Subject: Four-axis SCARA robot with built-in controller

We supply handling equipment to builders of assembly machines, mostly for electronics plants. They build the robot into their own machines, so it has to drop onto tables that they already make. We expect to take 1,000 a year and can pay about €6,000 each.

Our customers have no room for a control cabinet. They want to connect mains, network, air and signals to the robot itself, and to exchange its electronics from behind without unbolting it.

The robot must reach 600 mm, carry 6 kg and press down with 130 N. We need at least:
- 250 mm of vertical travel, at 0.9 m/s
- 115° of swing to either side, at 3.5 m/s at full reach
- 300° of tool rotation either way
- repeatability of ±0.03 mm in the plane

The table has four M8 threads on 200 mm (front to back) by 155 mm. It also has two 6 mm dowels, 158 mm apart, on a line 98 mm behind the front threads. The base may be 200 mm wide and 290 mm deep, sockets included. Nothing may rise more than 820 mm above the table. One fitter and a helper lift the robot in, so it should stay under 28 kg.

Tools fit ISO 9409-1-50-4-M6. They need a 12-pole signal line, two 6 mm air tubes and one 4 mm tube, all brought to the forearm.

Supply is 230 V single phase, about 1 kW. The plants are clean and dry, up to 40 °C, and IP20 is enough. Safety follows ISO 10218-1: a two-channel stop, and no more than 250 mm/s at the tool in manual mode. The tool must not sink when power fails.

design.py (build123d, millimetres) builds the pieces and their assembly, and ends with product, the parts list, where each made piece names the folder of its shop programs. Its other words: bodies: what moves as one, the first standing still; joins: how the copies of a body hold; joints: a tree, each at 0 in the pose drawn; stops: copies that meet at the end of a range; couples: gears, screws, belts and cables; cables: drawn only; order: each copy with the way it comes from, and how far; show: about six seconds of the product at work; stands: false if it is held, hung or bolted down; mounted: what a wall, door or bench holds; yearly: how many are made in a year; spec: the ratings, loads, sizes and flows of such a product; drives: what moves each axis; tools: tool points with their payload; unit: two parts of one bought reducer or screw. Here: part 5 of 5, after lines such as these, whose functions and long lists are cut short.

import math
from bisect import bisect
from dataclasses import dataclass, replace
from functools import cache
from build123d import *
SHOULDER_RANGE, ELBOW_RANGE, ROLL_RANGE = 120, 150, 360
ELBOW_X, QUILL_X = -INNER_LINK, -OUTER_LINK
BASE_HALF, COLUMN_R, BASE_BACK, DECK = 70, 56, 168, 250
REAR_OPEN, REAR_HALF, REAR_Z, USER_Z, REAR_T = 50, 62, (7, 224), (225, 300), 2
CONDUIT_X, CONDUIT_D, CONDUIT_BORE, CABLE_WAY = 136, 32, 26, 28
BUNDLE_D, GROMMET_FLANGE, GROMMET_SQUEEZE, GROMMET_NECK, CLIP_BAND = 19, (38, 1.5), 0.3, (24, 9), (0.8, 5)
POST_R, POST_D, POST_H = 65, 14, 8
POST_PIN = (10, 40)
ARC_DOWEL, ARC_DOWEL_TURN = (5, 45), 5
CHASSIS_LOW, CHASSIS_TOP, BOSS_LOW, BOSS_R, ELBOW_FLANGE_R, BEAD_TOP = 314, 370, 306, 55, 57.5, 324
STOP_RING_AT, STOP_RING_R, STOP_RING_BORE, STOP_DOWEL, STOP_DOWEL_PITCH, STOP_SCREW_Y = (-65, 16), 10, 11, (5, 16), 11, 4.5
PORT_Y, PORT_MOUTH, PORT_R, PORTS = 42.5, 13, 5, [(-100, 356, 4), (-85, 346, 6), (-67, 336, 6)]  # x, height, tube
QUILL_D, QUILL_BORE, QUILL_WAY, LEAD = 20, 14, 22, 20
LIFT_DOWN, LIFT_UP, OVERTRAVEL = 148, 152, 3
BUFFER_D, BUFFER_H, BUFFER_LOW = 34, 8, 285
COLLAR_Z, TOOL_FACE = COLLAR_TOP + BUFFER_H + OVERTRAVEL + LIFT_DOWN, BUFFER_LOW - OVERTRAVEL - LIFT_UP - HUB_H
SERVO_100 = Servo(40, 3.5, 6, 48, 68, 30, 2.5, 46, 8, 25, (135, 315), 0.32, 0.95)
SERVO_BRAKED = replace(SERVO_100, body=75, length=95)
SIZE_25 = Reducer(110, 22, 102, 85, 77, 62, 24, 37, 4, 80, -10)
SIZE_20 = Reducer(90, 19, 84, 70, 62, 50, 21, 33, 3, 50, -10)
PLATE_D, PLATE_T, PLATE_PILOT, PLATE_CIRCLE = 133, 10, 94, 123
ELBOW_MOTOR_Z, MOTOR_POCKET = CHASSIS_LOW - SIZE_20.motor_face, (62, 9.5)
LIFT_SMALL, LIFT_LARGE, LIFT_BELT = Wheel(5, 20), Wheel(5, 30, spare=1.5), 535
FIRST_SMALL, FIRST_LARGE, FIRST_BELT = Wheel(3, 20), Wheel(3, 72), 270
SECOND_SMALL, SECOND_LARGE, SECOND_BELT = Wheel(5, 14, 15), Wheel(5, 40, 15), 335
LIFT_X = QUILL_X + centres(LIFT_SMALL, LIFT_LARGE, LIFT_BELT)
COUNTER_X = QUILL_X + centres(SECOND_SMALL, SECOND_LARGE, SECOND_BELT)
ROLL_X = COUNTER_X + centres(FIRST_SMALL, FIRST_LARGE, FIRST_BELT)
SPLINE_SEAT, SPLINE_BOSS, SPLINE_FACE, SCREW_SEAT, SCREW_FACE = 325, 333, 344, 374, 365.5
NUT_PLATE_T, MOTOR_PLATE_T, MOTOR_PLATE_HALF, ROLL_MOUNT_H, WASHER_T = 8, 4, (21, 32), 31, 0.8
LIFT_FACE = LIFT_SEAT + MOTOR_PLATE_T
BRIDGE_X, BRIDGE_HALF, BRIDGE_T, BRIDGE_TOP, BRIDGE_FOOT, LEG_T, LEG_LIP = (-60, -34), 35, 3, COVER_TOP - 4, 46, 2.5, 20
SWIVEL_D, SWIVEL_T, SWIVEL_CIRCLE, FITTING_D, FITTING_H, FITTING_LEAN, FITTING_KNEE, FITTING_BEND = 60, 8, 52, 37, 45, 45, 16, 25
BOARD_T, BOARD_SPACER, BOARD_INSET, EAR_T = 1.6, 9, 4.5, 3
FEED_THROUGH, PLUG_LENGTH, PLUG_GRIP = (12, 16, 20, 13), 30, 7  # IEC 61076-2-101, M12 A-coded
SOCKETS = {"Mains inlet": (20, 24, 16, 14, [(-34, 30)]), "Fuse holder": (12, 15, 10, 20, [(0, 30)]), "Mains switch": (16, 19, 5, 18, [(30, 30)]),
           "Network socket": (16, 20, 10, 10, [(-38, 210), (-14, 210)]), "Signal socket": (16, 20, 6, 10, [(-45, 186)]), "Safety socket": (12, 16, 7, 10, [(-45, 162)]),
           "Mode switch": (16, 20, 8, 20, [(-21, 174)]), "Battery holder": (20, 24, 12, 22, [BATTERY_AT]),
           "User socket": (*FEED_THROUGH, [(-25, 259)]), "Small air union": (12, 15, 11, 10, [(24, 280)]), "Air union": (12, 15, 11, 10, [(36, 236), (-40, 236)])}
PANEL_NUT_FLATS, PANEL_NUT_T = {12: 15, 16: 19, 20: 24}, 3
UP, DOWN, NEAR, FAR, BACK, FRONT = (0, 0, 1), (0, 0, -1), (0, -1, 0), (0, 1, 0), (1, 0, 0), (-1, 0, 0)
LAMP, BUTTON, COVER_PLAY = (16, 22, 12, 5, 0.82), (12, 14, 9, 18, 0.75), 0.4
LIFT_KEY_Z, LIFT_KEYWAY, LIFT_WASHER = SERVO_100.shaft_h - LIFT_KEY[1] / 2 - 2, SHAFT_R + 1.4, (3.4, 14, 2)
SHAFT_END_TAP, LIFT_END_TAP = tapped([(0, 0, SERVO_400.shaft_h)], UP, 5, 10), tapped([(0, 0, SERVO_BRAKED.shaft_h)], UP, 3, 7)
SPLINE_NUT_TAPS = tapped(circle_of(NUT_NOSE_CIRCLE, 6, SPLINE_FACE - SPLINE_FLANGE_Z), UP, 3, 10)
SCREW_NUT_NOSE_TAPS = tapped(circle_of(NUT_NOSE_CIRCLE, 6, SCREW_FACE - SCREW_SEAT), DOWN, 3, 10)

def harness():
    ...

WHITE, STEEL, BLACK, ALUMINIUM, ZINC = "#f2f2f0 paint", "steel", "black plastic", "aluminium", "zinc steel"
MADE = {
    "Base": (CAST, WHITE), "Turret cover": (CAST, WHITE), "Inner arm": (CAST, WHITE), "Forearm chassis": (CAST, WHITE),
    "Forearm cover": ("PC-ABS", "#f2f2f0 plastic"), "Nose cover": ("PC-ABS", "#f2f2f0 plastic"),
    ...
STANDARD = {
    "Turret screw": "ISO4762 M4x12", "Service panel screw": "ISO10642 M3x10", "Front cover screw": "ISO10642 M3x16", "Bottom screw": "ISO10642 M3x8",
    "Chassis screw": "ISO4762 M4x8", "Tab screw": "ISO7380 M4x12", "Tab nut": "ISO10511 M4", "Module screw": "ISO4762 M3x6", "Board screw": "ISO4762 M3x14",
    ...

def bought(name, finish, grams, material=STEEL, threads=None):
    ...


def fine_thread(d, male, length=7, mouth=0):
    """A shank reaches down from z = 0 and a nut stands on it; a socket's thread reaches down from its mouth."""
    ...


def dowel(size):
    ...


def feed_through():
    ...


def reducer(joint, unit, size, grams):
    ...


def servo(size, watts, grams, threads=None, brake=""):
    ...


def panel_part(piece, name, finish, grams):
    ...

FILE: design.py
def belt(wheel, length, grams):
    return bought(f"high-performance toothed belt HTD {length}-{wheel.pitch}M-{wheel.width}", "black rubber", grams, "rubber")


SCREW_UNIT, SPLINE_UNIT = "compact ball screw spline 20 x 20, hollow shaft with rotary nut and support bearing", "compact rotary ball spline nut 20 with support bearing"
BRAKE_UNIT, FAN_UNIT = "spring-applied brake 24 V 7 W, 0.5 N m, for a 12 mm square hub", "fan 60 x 15, 24 V 2 W"
DRIVE_UNIT = "servo drive module 320 V DC, 2.8 A rated, 8.5 A peak, EtherCAT, quick-stop inputs, safe torque off, safely limited speed, brake contact, dynamic brake"
COMPUTER_UNIT = "motion computer module 24 V 8 W, EtherCAT master, 16 in, 16 out, with locking headers"
SUPPLY_UNIT, FILTER_UNIT = "enclosed power supply 230 V to 24 V 3.2 A 75 W", "mains filter 250 V 10 A, with shrouded terminals"
LAMP_UNIT, BUTTON_UNIT = "dome LED lamp 24 V 0.5 W, M16", "momentary two-pole push button 24 V 2 A, M12"
STRAIGHT_UNIT, NECKED_UNIT = "ball-bearing conduit swivel 32, straight, flanged", "ball-bearing conduit swivel 32, flanged, with a neck for a divisible elbow"
BOUGHT = {
    **reducer("Shoulder", SIZE_25, 25, (140, 430, 360, 220, 160)), **reducer("Elbow", SIZE_20, 20, (80, 250, 240, 150, 90)),
    **servo("Large", 400, (850, 70, 280), SHAFT_END_TAP.threads()), **servo("Small", 100, (300, 35, 85)),
    **servo("Braked", 100, (460, 35, 105), LIFT_END_TAP.threads(), brake=" and spring-applied brake 24 V 6 W, 0.35 N m"),
    "Lip seal": bought("radial shaft seal 14 x 24 x 5 NBR", "black rubber", 3, "rubber NBR"), "Shaft key": bought("parallel key DIN 6885 A 5 x 5 x 16", STEEL, 3),
    "Counter key": bought("parallel key DIN 6885 A 3 x 3 x 10", STEEL, 0.7),
    "Lift key": bought("parallel key DIN 6885 A 3 x 3 x 14, as servos with an 8 mm shaft take", STEEL, 1),
    "Lift end washer": bought("shaft end washer {} x {} x {}".format(*LIFT_WASHER), ZINC, 2.3),
    "Stop post": dowel(POST_PIN), "Shoulder stop dowel": dowel(ARC_DOWEL), "Stop block dowel": dowel(STOP_DOWEL),
    "Circlip": {**bought("circlip DIN 472 26 x 1.2", "blackened steel", 1.6, "spring steel"), "flexible": True},
    "Quill buffer": bought(f"urethane buffer ring {QUILL_WAY} x {BUFFER_D} x {BUFFER_H}, 90 Shore A", "#f2f2f0 plastic", 5, "rubber"),
    "Post buffer": bought(f"urethane buffer ring {POST_PIN[0]} x {POST_D} x {POST_H}, 90 Shore A", "#f2f2f0 plastic", 0.7, "rubber"),
    "Earth washer": bought("serrated lock washer DIN 6798 A 4.3", ZINC, 0.2, "spring steel"),
    "Lead clip": bought("push-in clip for a 3 mm lead, 3 mm hole", "white plastic", 0.2, "PA6"),
    "Quill": bought(SCREW_UNIT, "stainless steel", 575), "Screw nut": bought(SCREW_UNIT, STEEL, 230, threads=SCREW_NUT_NOSE_TAPS.threads()),
    "Screw nut bearing": bought(SCREW_UNIT, STEEL, 160),
    "Spline nut": bought(SPLINE_UNIT, STEEL, 240, threads=SPLINE_NUT_TAPS.threads()), "Spline nut bearing": bought(SPLINE_UNIT, STEEL, 160),
    "Brake": bought(BRAKE_UNIT, "blackened steel", 105), "Brake disc": bought(BRAKE_UNIT, "#6b5a45 plastic", 5),
    "Board spacer": bought(f"spacer sleeve 3.2 x 6 x {BOARD_SPACER}", "white plastic", 0.2, "PA6"),
    "Lift belt": belt(LIFT_SMALL, LIFT_BELT, 18), "First roll belt": belt(FIRST_SMALL, FIRST_BELT, 6), "Second roll belt": belt(SECOND_SMALL, SECOND_BELT, 19),
    "Servo drive": bought(DRIVE_UNIT, "green plastic", 70, "FR4"), "Drive heat plate": bought(DRIVE_UNIT, ALUMINIUM, 30, ALUMINIUM),
    "Motion computer": bought(COMPUTER_UNIT, "green plastic", 85, "FR4"), "Computer heat plate": bought(COMPUTER_UNIT, ALUMINIUM, 40, ALUMINIUM),
    "Control supply": bought(SUPPLY_UNIT, ZINC, 295), "Supply terminal": bought(SUPPLY_UNIT, BLACK, 5, "PA6"),
    "Mains filter": bought(FILTER_UNIT, ZINC, 100), "Filter terminal": bought(FILTER_UNIT, BLACK, 5, "PA6"),
    "Rectifier": bought("bridge rectifier GBPC2510, 1000 V 25 A, with tabs", BLACK, 16, "PBT-GF30"),
    "Braking resistor": bought("aluminium-housed resistor 100 ohm 50 W with thermal fuse", "#c9a23a paint", 35, ALUMINIUM),
    "Fan": bought(FAN_UNIT, BLACK, 30, "PBT-GF30"), "Fan impeller": bought(FAN_UNIT, BLACK, 12, "PBT-GF30"), "Fan filter": bought("fan guard 60 with filter mat", BLACK, 10, "ABS"),
    **panel_part("Mains inlet", "round mains inlet 250 V 10 A, 2 poles and earth, M20", BLACK, 35),
    **panel_part("Fuse holder", "fuse holder with 5 x 20 fuse 250 V T8 A, M12", BLACK, 8),
    **panel_part("Mains switch", "latching two-pole mains switch 250 V 10 A, M16", BLACK, 14),
    **panel_part("Network socket", "X-coded round Ethernet socket, M16 panel thread", "nickel", 22),
    **panel_part("Signal socket", "round 19-pin socket for inputs and outputs, M16", "nickel", 20),
    **panel_part("Safety socket", "round 17-pin socket for two-channel stop, guard and enabling switches and the reset button, M12", "nickel", 14),
    **panel_part("Mode switch", "key switch automatic, off, manual, with four positively opening changeover poles 24 V 1 A, M16", "nickel", 30),
    "User socket": feed_through(), "Tool socket": feed_through(),
    "Tool lead plug": bought("moulded 12-pin M12 plug of the tool's lead", BLACK, 9, "PA6", fine_thread(FEED_THROUGH[0], False, PLUG_GRIP)),
    **panel_part("Small air union", "push-in bulkhead union for 4 mm tube, M12", "nickel", 14), **panel_part("Air union", "push-in bulkhead union for 6 mm tube, M12", "nickel", 13),
    **panel_part("Battery holder", "holder with screw cap and fuse, M20, with its primary lithium cell 1/2 AA 3.6 V 1.2 Ah", BLACK, 22),
    **{name: bought(f"panel nut M{d}x1", "nickel", round(d * d / 90, 1), "brass", fine_thread(d, False, PANEL_NUT_T))
       for name, d in (("Panel nut M12", 12), ("Panel nut M16", 16), ("Panel nut M20", 20), ("Button nut", BUTTON[0]), ("Tool socket nut", FEED_THROUGH[0]))},
    "Lamp": bought(LAMP_UNIT, BLACK, 12, "PA6", fine_thread(LAMP[0], True, LAMP[3] - 1)), "Lamp lens": bought(LAMP_UNIT, "#10e020 plastic", 2, "PC"),
    "Release button": bought(BUTTON_UNIT, "#3c3c3e plastic", 7, "PA6", fine_thread(BUTTON[0], True)), "Button cap": bought(BUTTON_UNIT, "#6fa8dc plastic", 1, "PC"),
    **{f"{length} air elbow": bought(f"push-in union elbow for {tube} mm tube at both ends, 10 bar, with a mounting eye", "#55555a plastic", 3, "PBT-GF30")
       for length, (*_, tube) in zip(("Short", "Middle", "Long"), PORTS)},
    "Harness grommet": bought(f"flanged split strain-relief bush for a {BUNDLE_D} mm bundle in a {CABLE_WAY} mm hole", "black rubber", 4, "rubber NBR"),
    "Harness band": bought(f"low-profile band clamp {GROMMET_NECK[0]} mm", "stainless steel", 2, "stainless steel 304"),
    "Base swivel": bought(STRAIGHT_UNIT, "#262628 plastic", 55, "PA6"), "Straight fitting": bought(STRAIGHT_UNIT, "#262628 plastic", 30, "PA6"),
    "Forearm swivel": bought(NECKED_UNIT, "#262628 plastic", 55, "PA6"), "Swivel ring": bought(NECKED_UNIT, "#262628 plastic", 6, "PA6"),
    **{name: bought(f"{hand} shell of a divisible 45 degree elbow for conduit 32, with snap locks", "#262628 plastic", 15, "PA6")
       for name, hand in (("Angled fitting", "left"), ("Fitting shell", "right"))}}


def copies(name, count=1, first=1):
    return [f"{name}-{k}" for k in range(first, first + count)]


def each(*names, copy=1):
    return [f"{name}-{copy}" for name in names]


def put(names, way=None, travel=0):
    names = [names] if isinstance(names, str) else names
    return {"put": names, "from": list(way), "travel": travel} if way else {"put": names}


def group(name, *steps):
    return {"group": name, "steps": list(steps)}


def hinge(name, base, moves, x, z, reach=None):
    return {"name": name, "type": "hinge", "on": base, "moves": moves, "at": [x, 0, z], "axis": list(UP), **({"range": [-reach, reach]} if reach else {})}


def gearing_steps(joint, copy, housing, way):
    """Seal, servo and reducer go onto their housing; way points from the servo to the reducer."""
    other = [-v for v in way]
    return [put(f"{housing}-1"), put(f"Lip seal-{copy}", other, 60), put(each("Large servo", "Large encoder", "Large rotor", copy=copy), other, 90),
            put(copies("Large servo screw", 4, 4 * copy - 3), other, 110), {"put": [f"Shaft key-{copy}"], "path": [[4 * way[2], 0, 0], [0, 0, 40 * way[2]]]},
            put(f"{joint} flange O-ring-1", way, 40),
            put(each(*(f"{joint} {part}" for part in ("flexspline", "outer ring", "inner ring", "ring gear", "wave generator"))), way, 50),
            put(f"End washer-{copy}", way, 30), put(f"End screw-{copy}", way, 30)]


def belt_on(name):
    return {"put": [name], "in_place": "wound"}


def swivel_steps(copy, flange, ring, screws):
    """A swivel comes on the ready-made harness, with its bush."""
    return [group(f"bush {copy}", put(f"Harness grommet-{copy}"), put(f"Harness band-{copy}", DOWN, 20)), put(f"@bush {copy}", UP, 20),
            put(each(flange, ring), UP, 20), put(copies(screws, 3), UP, 60)]


def panel_steps(low, high):
    """The sockets between two heights go into their panel from outside, and their nuts on from inside."""
    heights = {name: [z for _, z in sizes[-1]] for name, sizes in SOCKETS.items()}
    nuts = {f"Panel nut M{thread}": [z for name in SOCKETS if SOCKETS[name][0] == thread for z in heights[name]] for thread in PANEL_NUT_FLATS}
    return [put([f"{name}-{k}" for name in parts for k, z in enumerate(parts[name], 1) if low < z < high], way, 30) for parts, way in ((heights, BACK), (nuts, FRONT))]


PORT_COPIES = each("Short air elbow", "Middle air elbow", "Long air elbow")
# Screws in the drives, set screws and the fan's screws go in with thread locker.
# Each belt is tensioned in its slots with a spring gauge while its span lies open, before the next drive covers it.
# The lift belt lies slack, pushed out to the mouth's wall, while the screw nut's pulley comes down into it.
# The harness is threaded through the forearm's cover, which hangs on the conduit until every lead is plugged in.
# Its tubes and the tool's lead have slack, and are plugged into the user panel while that is held behind the base.
# The floor's and the forearm's earth wires have service loops, and go onto their studs while the controller stands behind the base.
# Freed of its plugs through the two hatches, the controller draws out backward, still earthed, with the robot bolted down.
ORDER = [
    put("Base-1"), *({"put": [f"Window screen-{k}"], "path": [[0, way * 40, 0], [-28, 0, 0], [0, 0, 70]]} for k, way in ((1, 1), (2, -1))),
    group("shoulder drive", *gearing_steps("Shoulder", 1, "Shoulder plate", UP), put("Shoulder stop-1", UP, 30), put(copies("Shoulder stop dowel", 2), UP, 60),
          put(copies("Shoulder flange screw", 6), UP, 50), put([*copies("Shoulder stop screw", 2), *copies("Stop foot screw", 4)], UP, 60)),
    put("@shoulder drive", UP, 180), put(copies("Shoulder plate screw", 10), UP, 60),
    group("floor", put("Bottom plate-1"), put("Earth washer-1", UP, 20), put("Floor earth screw-1", UP, 20), put("Chassis rail-1", UP, 20),
          put(copies("Chassis screw", 3), UP, 30), put("Braking resistor-1", UP, 20), put(copies("Resistor screw", 2), UP, 30)),
    put("@floor", DOWN, 30), put(copies("Bottom screw", 7), DOWN, 20),
    put("Front cover-1", FRONT, 30), put("Front cover screw-1", FRONT, 30),
    put("Turret cover-1", UP, 70), put(copies("Turret screw", 2), UP, 20),
    group("arm", put("Inner arm-1"), put(copies("Stop pad", 2), DOWN, 50), put("Stop post-1", UP, 40), put("Post buffer-1", UP, 20)),
    put("Shoulder gear O-ring-1", UP, 30), put("@arm", UP, 70), put(copies("Shoulder gear screw", 16), UP, 50),
    put("Lid O-ring-1", UP, 20), put("Joint lid-1", UP, 20), put(copies("Lid screw", 4), UP, 20),
    group("lift drive", put("Motor plate-1"), put(each("Braked servo", "Braked encoder", "Braked rotor"), UP, 40), put(copies("Braked servo screw", 2), UP, 110),
          {"put": ["Lift key-1"], "path": [[-3, 0, 0], [0, 0, -30]]}, put("Lift motor pulley-1", DOWN, 30), put("Lift end washer-1", DOWN, 20), put("Lift end screw-1", DOWN, 20),
          put("Lift pulley screw-1", BACK, 30)),
    group("counter drive", put("Counter housing-1"), put(each("Bearing inner ring", "Bearing outer ring"), UP, 40), put(each("Bearing spacer", "Shaft spacer"), UP, 40),
          put(each("Bearing inner ring", "Bearing outer ring", copy=2), UP, 20), put("Circlip-1", UP, 20), put("Countershaft-1", DOWN, 60),
          {"put": ["Counter key-1"], "path": [[3, 0, 0], [0, 0, 20]]}),
    group("roll drive", put(each("Small servo", "Small encoder", "Small rotor")), put("Roll motor pulley-1", DOWN, 30), put("Roll pulley screw-1", BACK, 30),
          put("Roll mount-1", DOWN, 40), put(copies("Small servo screw", 2), UP, 80), put("First roll belt-1", DOWN, 30), put(each("Brake", "Brake disc"), DOWN, 30),
          put(copies("Brake screw", 2), DOWN, 30)),
    group("ball screw", put(each("Quill", "Screw nut", "Screw nut bearing")), put("Nut plate-1", DOWN, 280), put(copies("Screw flange screw", 6), UP, 230),
          put("Screw nut pulley-1", DOWN, 270), put("Belt flange-1", DOWN, 270), put(copies("Screw pulley screw", 6), DOWN, 270),
          put("Upper stop sleeve-1", UP, 220), put("Quill buffer-1", UP, 190)),
    group("bridge", put("Harness bridge-1"), put(copies("Bridge leg", 2), DOWN, 20), put(copies("Bridge screw", 4), UP, 20), put(copies("Bridge nut", 4), DOWN, 20),
          put(each("Lamp", "Lamp lens"), UP, 20)),
    group("button", put("Button bracket-1"), put(each("Release button", "Button cap"), UP, 30), put("Button nut-1", DOWN, 40)),
    group("outer arm", *gearing_steps("Elbow", 2, "Forearm chassis", DOWN), put(copies("Elbow flange screw", 12), DOWN, 50),
          put("Stop block-1", DOWN, 40), put(copies("Stop block dowel", 2), DOWN, 50), put(copies("Stop block screw", 2), DOWN, 50),
          put(PORT_COPIES, NEAR, 30), put(copies("Air elbow screw", 3), NEAR, 30), put("Socket bracket-1", FAR, 30), put(copies("Socket bracket screw", 2), FAR, 30),
          put("Tool socket-1", FRONT, 30), put("Tool socket nut-1", BACK, 20), put(copies("Lead clip", 3), UP, 20),
          put(each("Spline nut", "Spline nut bearing"), DOWN, 70), put("Lower stop sleeve-1", DOWN, 40), put(copies("Spline flange screw", 6), DOWN, 60),
          put("Quill buffer-2", DOWN, 20), put("Spline nut pulley-1", UP, 50), put(copies("Spline pulley screw", 6), UP, 50), belt_on("Second roll belt-1"),
          put("Lift belt-1", UP, 30), put("@counter drive", UP, 50), put(copies("Slot washer", 4, 5), UP, 40), put(copies("Counter housing screw", 4), UP, 40),
          put("@ball screw", UP, 360), put(copies("Nut plate screw", 4), UP, 230),
          put("@lift drive", UP, 100), put(copies("Slot washer", 4), UP, 110), put(copies("Lift plate screw", 4), UP, 110),
          put("@roll drive", UP, 110), put("Counter pulley-1", UP, 40), put("Counter pulley screw-1", FRONT, 20),
          put(copies("Slot washer", 4, 9), UP, 110), put(copies("Roll mount screw", 4), UP, 110), put("@button", UP, 40), put(copies("Bracket screw", 2), UP, 40),
          put("Earth washer-2", UP, 60), put("Forearm earth screw-1", UP, 60),
          put("@bridge", UP, 120), put(copies("Leg screw", 4), UP, 120), put("Nose cover-1", DOWN, 210), put(copies("Nose screw", 5), DOWN, 210)),
    put("Elbow gear O-ring-1", UP, 40), put("@outer arm", UP, 60), put(copies("Elbow gear screw", 16), DOWN, 50),
    put("Lid O-ring-2", DOWN, 20), put("Joint lid-2", DOWN, 20), put(copies("Lid screw", 4, 5), DOWN, 20),
    *swivel_steps(1, "Base swivel", "Straight fitting", "Base swivel screw"), *swivel_steps(2, "Forearm swivel", "Swivel ring", "Forearm swivel screw"),
    put("Tool lead plug-2", BACK, 15), put("Forearm cover-1", UP, 260), put(copies("Cover screw", 4), UP, 130), put("Angled fitting-1", FAR, 30), put("Fitting shell-1", NEAR, 30),
    group("user panel", put("User panel-1"), *panel_steps(*USER_Z), put("Tool lead plug-1", FRONT, 20)),
    put("@user panel", BACK, 60), put(copies("Connector panel screw", 4, 5), BACK, 40),
    group("back panel", put("Connector panel-1"), put(copies("Earth stud", 3), BACK, 20), put("Earth washer-3", FRONT, 20), put("Earth nut-1", FRONT, 20),
          *panel_steps(*REAR_Z), put("Rectifier screw-1", BACK, 40), put("Rectifier-1", FRONT, 30), put("Rectifier nut-1", FRONT, 30),
          *(put(each("Fan", "Fan impeller", copy=k), FRONT, 30) for k in (1, 2)), put(copies("Fan filter", 2), BACK, 40), put(copies("Fan screw", 8), BACK, 50),
          put(copies("Fan nut", 8), FRONT, 20)),
    group("controller", put("Electronics chassis-1"), put("@back panel", BACK, 40), put(copies("Tab screw", 2), BACK, 30), put(copies("Tab nut", 2), FRONT, 20),
          put(copies("Heat sink", 2), FAR, 60), *(put(each("Drive heat plate", "Servo drive", copy=k), FAR, 60) for k in (1, 2, 3, 4)), put(copies("Drive screw", 8), FAR, 60),
          put(["Control supply-1", *copies("Supply terminal", 2)], FAR, 60), put(copies("Module screw", 2), FAR, 60),
          put(["Mains filter-1", *copies("Filter terminal", 2)], NEAR, 60), put(each("Computer heat plate", "Motion computer"), NEAR, 60),
          put(copies("Module screw", 4, 3), NEAR, 60), put(copies("Board spacer", 8), NEAR, 60), put(each("Power board", "Safety board"), NEAR, 60),
          put(copies("Board screw", 8), NEAR, 60), put(copies("Earth washer", 2, 4), FRONT, 20), put(copies("Earth nut", 2, 2), FRONT, 20)),
    put("@controller", BACK, 220), put(copies("Connector panel screw", 4), BACK, 40),
    put("Stop collar-1", UP, 20), put("Quill set screw-1", FAR, 30), put("Clamp screw-1", NEAR, 30), put("Tool flange-1", DOWN, 30),
    put("Quill set screw-2", FRONT, 30), put("Clamp screw-2", BACK, 40),
    *(step for k, way in ((1, NEAR), (2, FAR)) for step in (put(f"Panel gasket-{k}", way, 30), put(f"Service panel-{k}", way, 30),
                                                            put(copies("Service panel screw", 2, 2 * k - 1), way, 30)))]

TOOL_X, LIFT_STOPS = ELBOW_X + QUILL_X, (-LIFT_DOWN - OVERTRAVEL, LIFT_UP + OVERTRAVEL)
LIFT_RATIO, ROLL_RATIO = LIFT_LARGE.teeth / LIFT_SMALL.teeth, FIRST_LARGE.teeth / FIRST_SMALL.teeth * SECOND_LARGE.teeth / SECOND_SMALL.teeth
LIFT_GAIN, ROLL_GAIN = LIFT_RATIO * 2000 * math.pi / LEAD * 0.87, ROLL_RATIO * 0.92


def reach_to(shoulder, elbow, roll, seconds):
    return {"move": {"shoulder": shoulder, "elbow": elbow, "swivel": -elbow, "roll": roll}, "seconds": seconds}


def dip():
    return [{"move": {"lift": -105}, "seconds": 0.55}, {"move": {"lift": 120}, "seconds": 0.55}]


product = {
    "name": "Four-axis SCARA robot, 600 mm, 6 kg, with built-in controller",
    "yearly": 1000,
    "pieces": {**{name: {"folder": name.lower().replace(" ", "_"), "material": material, "finish": finish} for name, (material, finish) in MADE.items()},
               **{name: {"bought": size} for name, size in STANDARD.items()}, **BOUGHT},
    "bodies": {
        "base": ["Base-1"],
        "shoulder rotor": each("Large rotor", "Shaft key", "Shoulder wave generator", "End washer", "End screw"),
        "inner arm": [*each("Inner arm", "Shoulder inner ring", "Shoulder ring gear", "Shoulder gear O-ring", "Elbow inner ring", "Elbow ring gear", "Elbow gear O-ring", "Stop post",
                            "Post buffer"), *copies("Stop pad", 2), *copies("Shoulder gear screw", 16), *copies("Elbow gear screw", 16),
                      *copies("Joint lid", 2), *copies("Lid O-ring", 2), *copies("Lid screw", 8)],
        "forearm": [*each("Forearm chassis", "Elbow flexspline", "Elbow outer ring", "Elbow flange O-ring", "Stop block", "Brake", "Lift belt", "First roll belt", "Second roll belt",
                          "Motor plate", "Braked servo", "Braked encoder", "Roll mount", "Small servo", "Small encoder", "Counter housing", "Bearing spacer", "Circlip",
                          "Spline nut bearing", "Nut plate", "Screw nut bearing", "Upper stop sleeve", "Lower stop sleeve", "Harness bridge", "Forearm cover", "Lamp", "Lamp lens",
                          "Button bracket", "Release button", "Button cap", "Button nut", "Nose cover", "Forearm swivel", "Forearm earth screw", "Socket bracket", "Tool socket",
                          "Tool socket nut"), *PORT_COPIES,
                    *each("Large servo", "Large encoder", "Lip seal", "Earth washer", "Harness grommet", "Harness band", "Tool lead plug", copy=2), *copies("Large servo screw", 4, 5),
                    *(copy for name, count in (("Elbow flange screw", 12), ("Stop block screw", 2), ("Braked servo screw", 2), ("Small servo screw", 2), ("Lift plate screw", 4),
                                               ("Roll mount screw", 4), ("Brake screw", 2), ("Bearing outer ring", 2), ("Counter housing screw", 4), ("Spline flange screw", 6),
                                               ("Nut plate screw", 4), ("Screw flange screw", 6), ("Quill buffer", 2), ("Bridge screw", 4), ("Bridge nut", 4), ("Slot washer", 12),
                                               ("Bridge leg", 2), ("Leg screw", 4), ("Bracket screw", 2), ("Lead clip", 3), ("Cover screw", 4), ("Nose screw", 5),
                                               ("Forearm swivel screw", 3), ("Stop block dowel", 2), ("Air elbow screw", 3), ("Socket bracket screw", 2))
                      for copy in copies(name, count))],
        "elbow rotor": [*each("Large rotor", "Shaft key", "End washer", "End screw", copy=2), "Elbow wave generator-1"],
        "lift rotor": each("Braked rotor", "Lift motor pulley", "Lift pulley screw", "Lift key", "Lift end washer", "Lift end screw"),
        "screw nut": [*each("Screw nut", "Screw nut pulley", "Belt flange"), *copies("Screw pulley screw", 6)],
        "roll rotor": each("Small rotor", "Roll motor pulley", "Roll pulley screw", "Brake disc"),
        "countershaft": [*each("Countershaft", "Shaft spacer", "Counter key", "Counter pulley", "Counter pulley screw"), *copies("Bearing inner ring", 2)],
        "spline nut": [*each("Spline nut", "Spline nut pulley"), *copies("Spline pulley screw", 6)],
        "quill": [*each("Quill", "Stop collar", "Tool flange"), *copies("Quill set screw", 2), *copies("Clamp screw", 2)],
        "swivel": each("Swivel ring", "Angled fitting", "Fitting shell")},
    "joins": [["Lip seal-1", "Shoulder plate-1", "press"], ["Lip seal-2", "Forearm chassis-1", "press"], ["Stop post-1", "Inner arm-1", "press"],
              ["Circlip-1", "Counter housing-1", "snap"],
              *([copy, "Forearm chassis-1", "press"] for copy in (*copies("Stop block dowel", 2), *copies("Lead clip", 3))),
              *([copy, "Shoulder plate-1", "press"] for copy in copies("Shoulder stop dowel", 2)),
              *([copy, "Connector panel-1", "press"] for copy in copies("Earth stud", 3)), ["Stop collar-1", "Quill-1", "clamp"], ["Tool flange-1", "Quill-1", "clamp"],
              *([f"Harness band-{k}", f"Harness grommet-{k}", "clamp"] for k in (1, 2)), ["Fitting shell-1", "Angled fitting-1", "snap"],
              ["Upper stop sleeve-1", "Screw nut bearing-1", "glue"], ["Quill buffer-1", "Upper stop sleeve-1", "glue"], ["Quill buffer-2", "Lower stop sleeve-1", "glue"],
              ["Post buffer-1", "Stop post-1", "glue"], *([pad, "Inner arm-1", "glue"] for pad in copies("Stop pad", 2)),
              *([screen, "Base-1", "glue"] for screen in copies("Window screen", 2))],
    # The controller keeps the quill out of the base: while the shoulder is past 80 degrees, the elbow folds no further than 135 the same way
    "joints": [
        hinge("shoulder", "base", "inner arm", 0, DECK + 13, SHOULDER_RANGE),
        hinge("elbow", "inner arm", "forearm", ELBOW_X, CHASSIS_LOW - 11, ELBOW_RANGE),
        hinge("roll", "forearm", "spline nut", TOOL_X, SPLINE_SEAT, ROLL_RANGE),
        # From buffer to buffer; the controller's limits keep the working stroke OVERTRAVEL short of each
        {"name": "lift", "type": "slide", "on": "spline nut", "moves": "quill", "at": [TOOL_X, 0, SPLINE_SEAT], "axis": list(UP), "range": list(LIFT_STOPS)},
        hinge("shoulder rotor", "base", "shoulder rotor", 0, DECK - PLATE_T),
        hinge("elbow rotor", "forearm", "elbow rotor", ELBOW_X, ELBOW_MOTOR_Z),
        hinge("screw nut", "forearm", "screw nut", TOOL_X, SCREW_SEAT + 10),
        hinge("lift rotor", "forearm", "lift rotor", ELBOW_X + LIFT_X, LIFT_FACE),
        hinge("countershaft", "forearm", "countershaft", ELBOW_X + COUNTER_X, CHASSIS_TOP),
        hinge("roll rotor", "forearm", "roll rotor", ELBOW_X + ROLL_X, CHASSIS_TOP + ROLL_MOUNT_H),
        hinge("swivel", "forearm", "swivel", ELBOW_X, BRIDGE_TOP + SWIVEL_T / 2, ELBOW_RANGE)],
    "stops": [{"joint": "lift", "at": LIFT_STOPS[0], "between": ["Stop collar-1", "Quill buffer-1"]},
              {"joint": "lift", "at": LIFT_STOPS[1], "between": ["Tool flange-1", "Quill buffer-2"]}],
    "couples": [
        {"follows": "shoulder rotor", "drive": "shoulder", "ratio": SIZE_25.ratio + 1, "between": ["Shoulder wave generator-1", "Shoulder ring gear-1"], "unit": True},
        {"follows": "elbow rotor", "drive": "elbow", "ratio": -SIZE_20.ratio - 1, "between": ["Elbow wave generator-1", "Elbow ring gear-1"], "unit": True},
        # The screw nut also turns once for each turn of the roll, so that the quill keeps its height; only the lift's share is listed
        {"follows": "screw nut", "drive": "lift", "ratio": -360 / LEAD, "between": ["Screw nut-1", "Quill-1"], "unit": True},
        {"follows": "lift rotor", "drive": "screw nut", "between": ["Lift motor pulley-1", "Screw nut pulley-1"], "belt": "Lift belt-1"},
        {"follows": "countershaft", "drive": "roll", "between": ["Countershaft-1", "Spline nut pulley-1"], "belt": "Second roll belt-1"},
        {"follows": "roll rotor", "drive": "countershaft", "between": ["Roll motor pulley-1", "Counter pulley-1"], "belt": "First roll belt-1"}],
    # The strain wave units pass 70% of the motor's torque, up to their own ratings
    "drives": [
        {"joint": "shoulder", "by": ["Large servo-1", "Large rotor-1"], "rated": 71, "peak": 178, "speed": 420},
        {"joint": "elbow", "by": ["Large servo-2", "Large rotor-2"], "rated": 33, "peak": 73, "speed": 700},
        {"joint": "lift", "by": ["Braked servo-1", "Braked rotor-1"], "rated": round(SERVO_BRAKED.rated * LIFT_GAIN), "peak": round(SERVO_BRAKED.peak * LIFT_GAIN),
         "speed": 1100, "brake": True, "with": "roll"},
        {"joint": "roll", "by": ["Small servo-1", "Small rotor-1"], "rated": round(SERVO_100.rated * ROLL_GAIN, 1), "peak": round(SERVO_100.peak * ROLL_GAIN, 1),
         "speed": 2000, "brake": True}],
    "tools": [{"on": "Tool flange-1", "at": [TOOL_X, 0, TOOL_FACE], "payload_kg": 6}],
    # Rails: 230 V, fused at 8 A, from the inlet through fuse, switch and filter to the rectifier and the control supply; 320 V link, 3 A and 12 A peak, from the rectifier
    # through the power board to the four drives; 24 V, 3.2 A from the control supply to the safety board, and from it to the computer and the drives' logic;
    # 3.6 V from the fused cell in the back panel to each drive, and on to its encoder. A lead of several cores is drawn as one round cable
    # Drives 1 to 4 (lowest first) feed the shoulder, lift, elbow and roll servos, each by a motor cable, and read them by an encoder cable; all but the shoulder's run in the conduit.
    # The safety socket takes the stop button, the guard and the enabling switch, each on two channels, and the reset button. When a channel opens, the safety board's
    # relays drop the drives' quick-stop inputs, so that they brake under power, and 0.4 s later their safe-torque-off inputs and the supply of both brakes.
    # Without torque or without mains, each drive shorts its motor's windings. Only pressing and letting go the reset button pulls the relays in again.
    # The keyed mode switch puts the guard into both channels at automatic, and the enabling switch at manual. Only at automatic does it give the drives their two
    # full-speed inputs; without both, they hold safely limited speeds that keep the tool under 250 mm/s.
    # The brakes' supply runs through the brake contacts of the lift's and the roll's drive, by a lead to each, so that the brakes close when either drive lets go.
    # The safety board also feeds both fans, the lamp and the lift's and the roll's brake, times the soft start and reads the release button, each by a cable of its own.
    # The power board's chopper watches the link by itself, and feeds the braking resistor through a fuse.
    # Earth runs from the inlet to a stud on the connector panel; from a second stud to a screw on the bottom plate; from a third through the conduit to a screw on the forearm.
    "cables": harness(),
    "order": ORDER,
    "show": [{"light": True, "move": {"lift": 120}, "seconds": 0.5}, reach_to(40, 75, 180, 1), *dip(), reach_to(-45, -70, -180, 1.5), *dip(), reach_to(0, 0, 0, 0.9),
             {"move": {"lift": 0}, "seconds": 0.4}],
    "stands": False,
    "mounted": ["Base-1"],
    "spec": {"grams": 25000, "volts": 230, "watts": 1000, "ip": 20, "mates": [["Tool flange-1", "PCD 50"]],
             "loads": [{"on": "Tool flange-1", "newtons": 60, "way": list(DOWN)}, {"on": "Tool flange-1", "newtons": 130, "way": list(UP)}]},
}
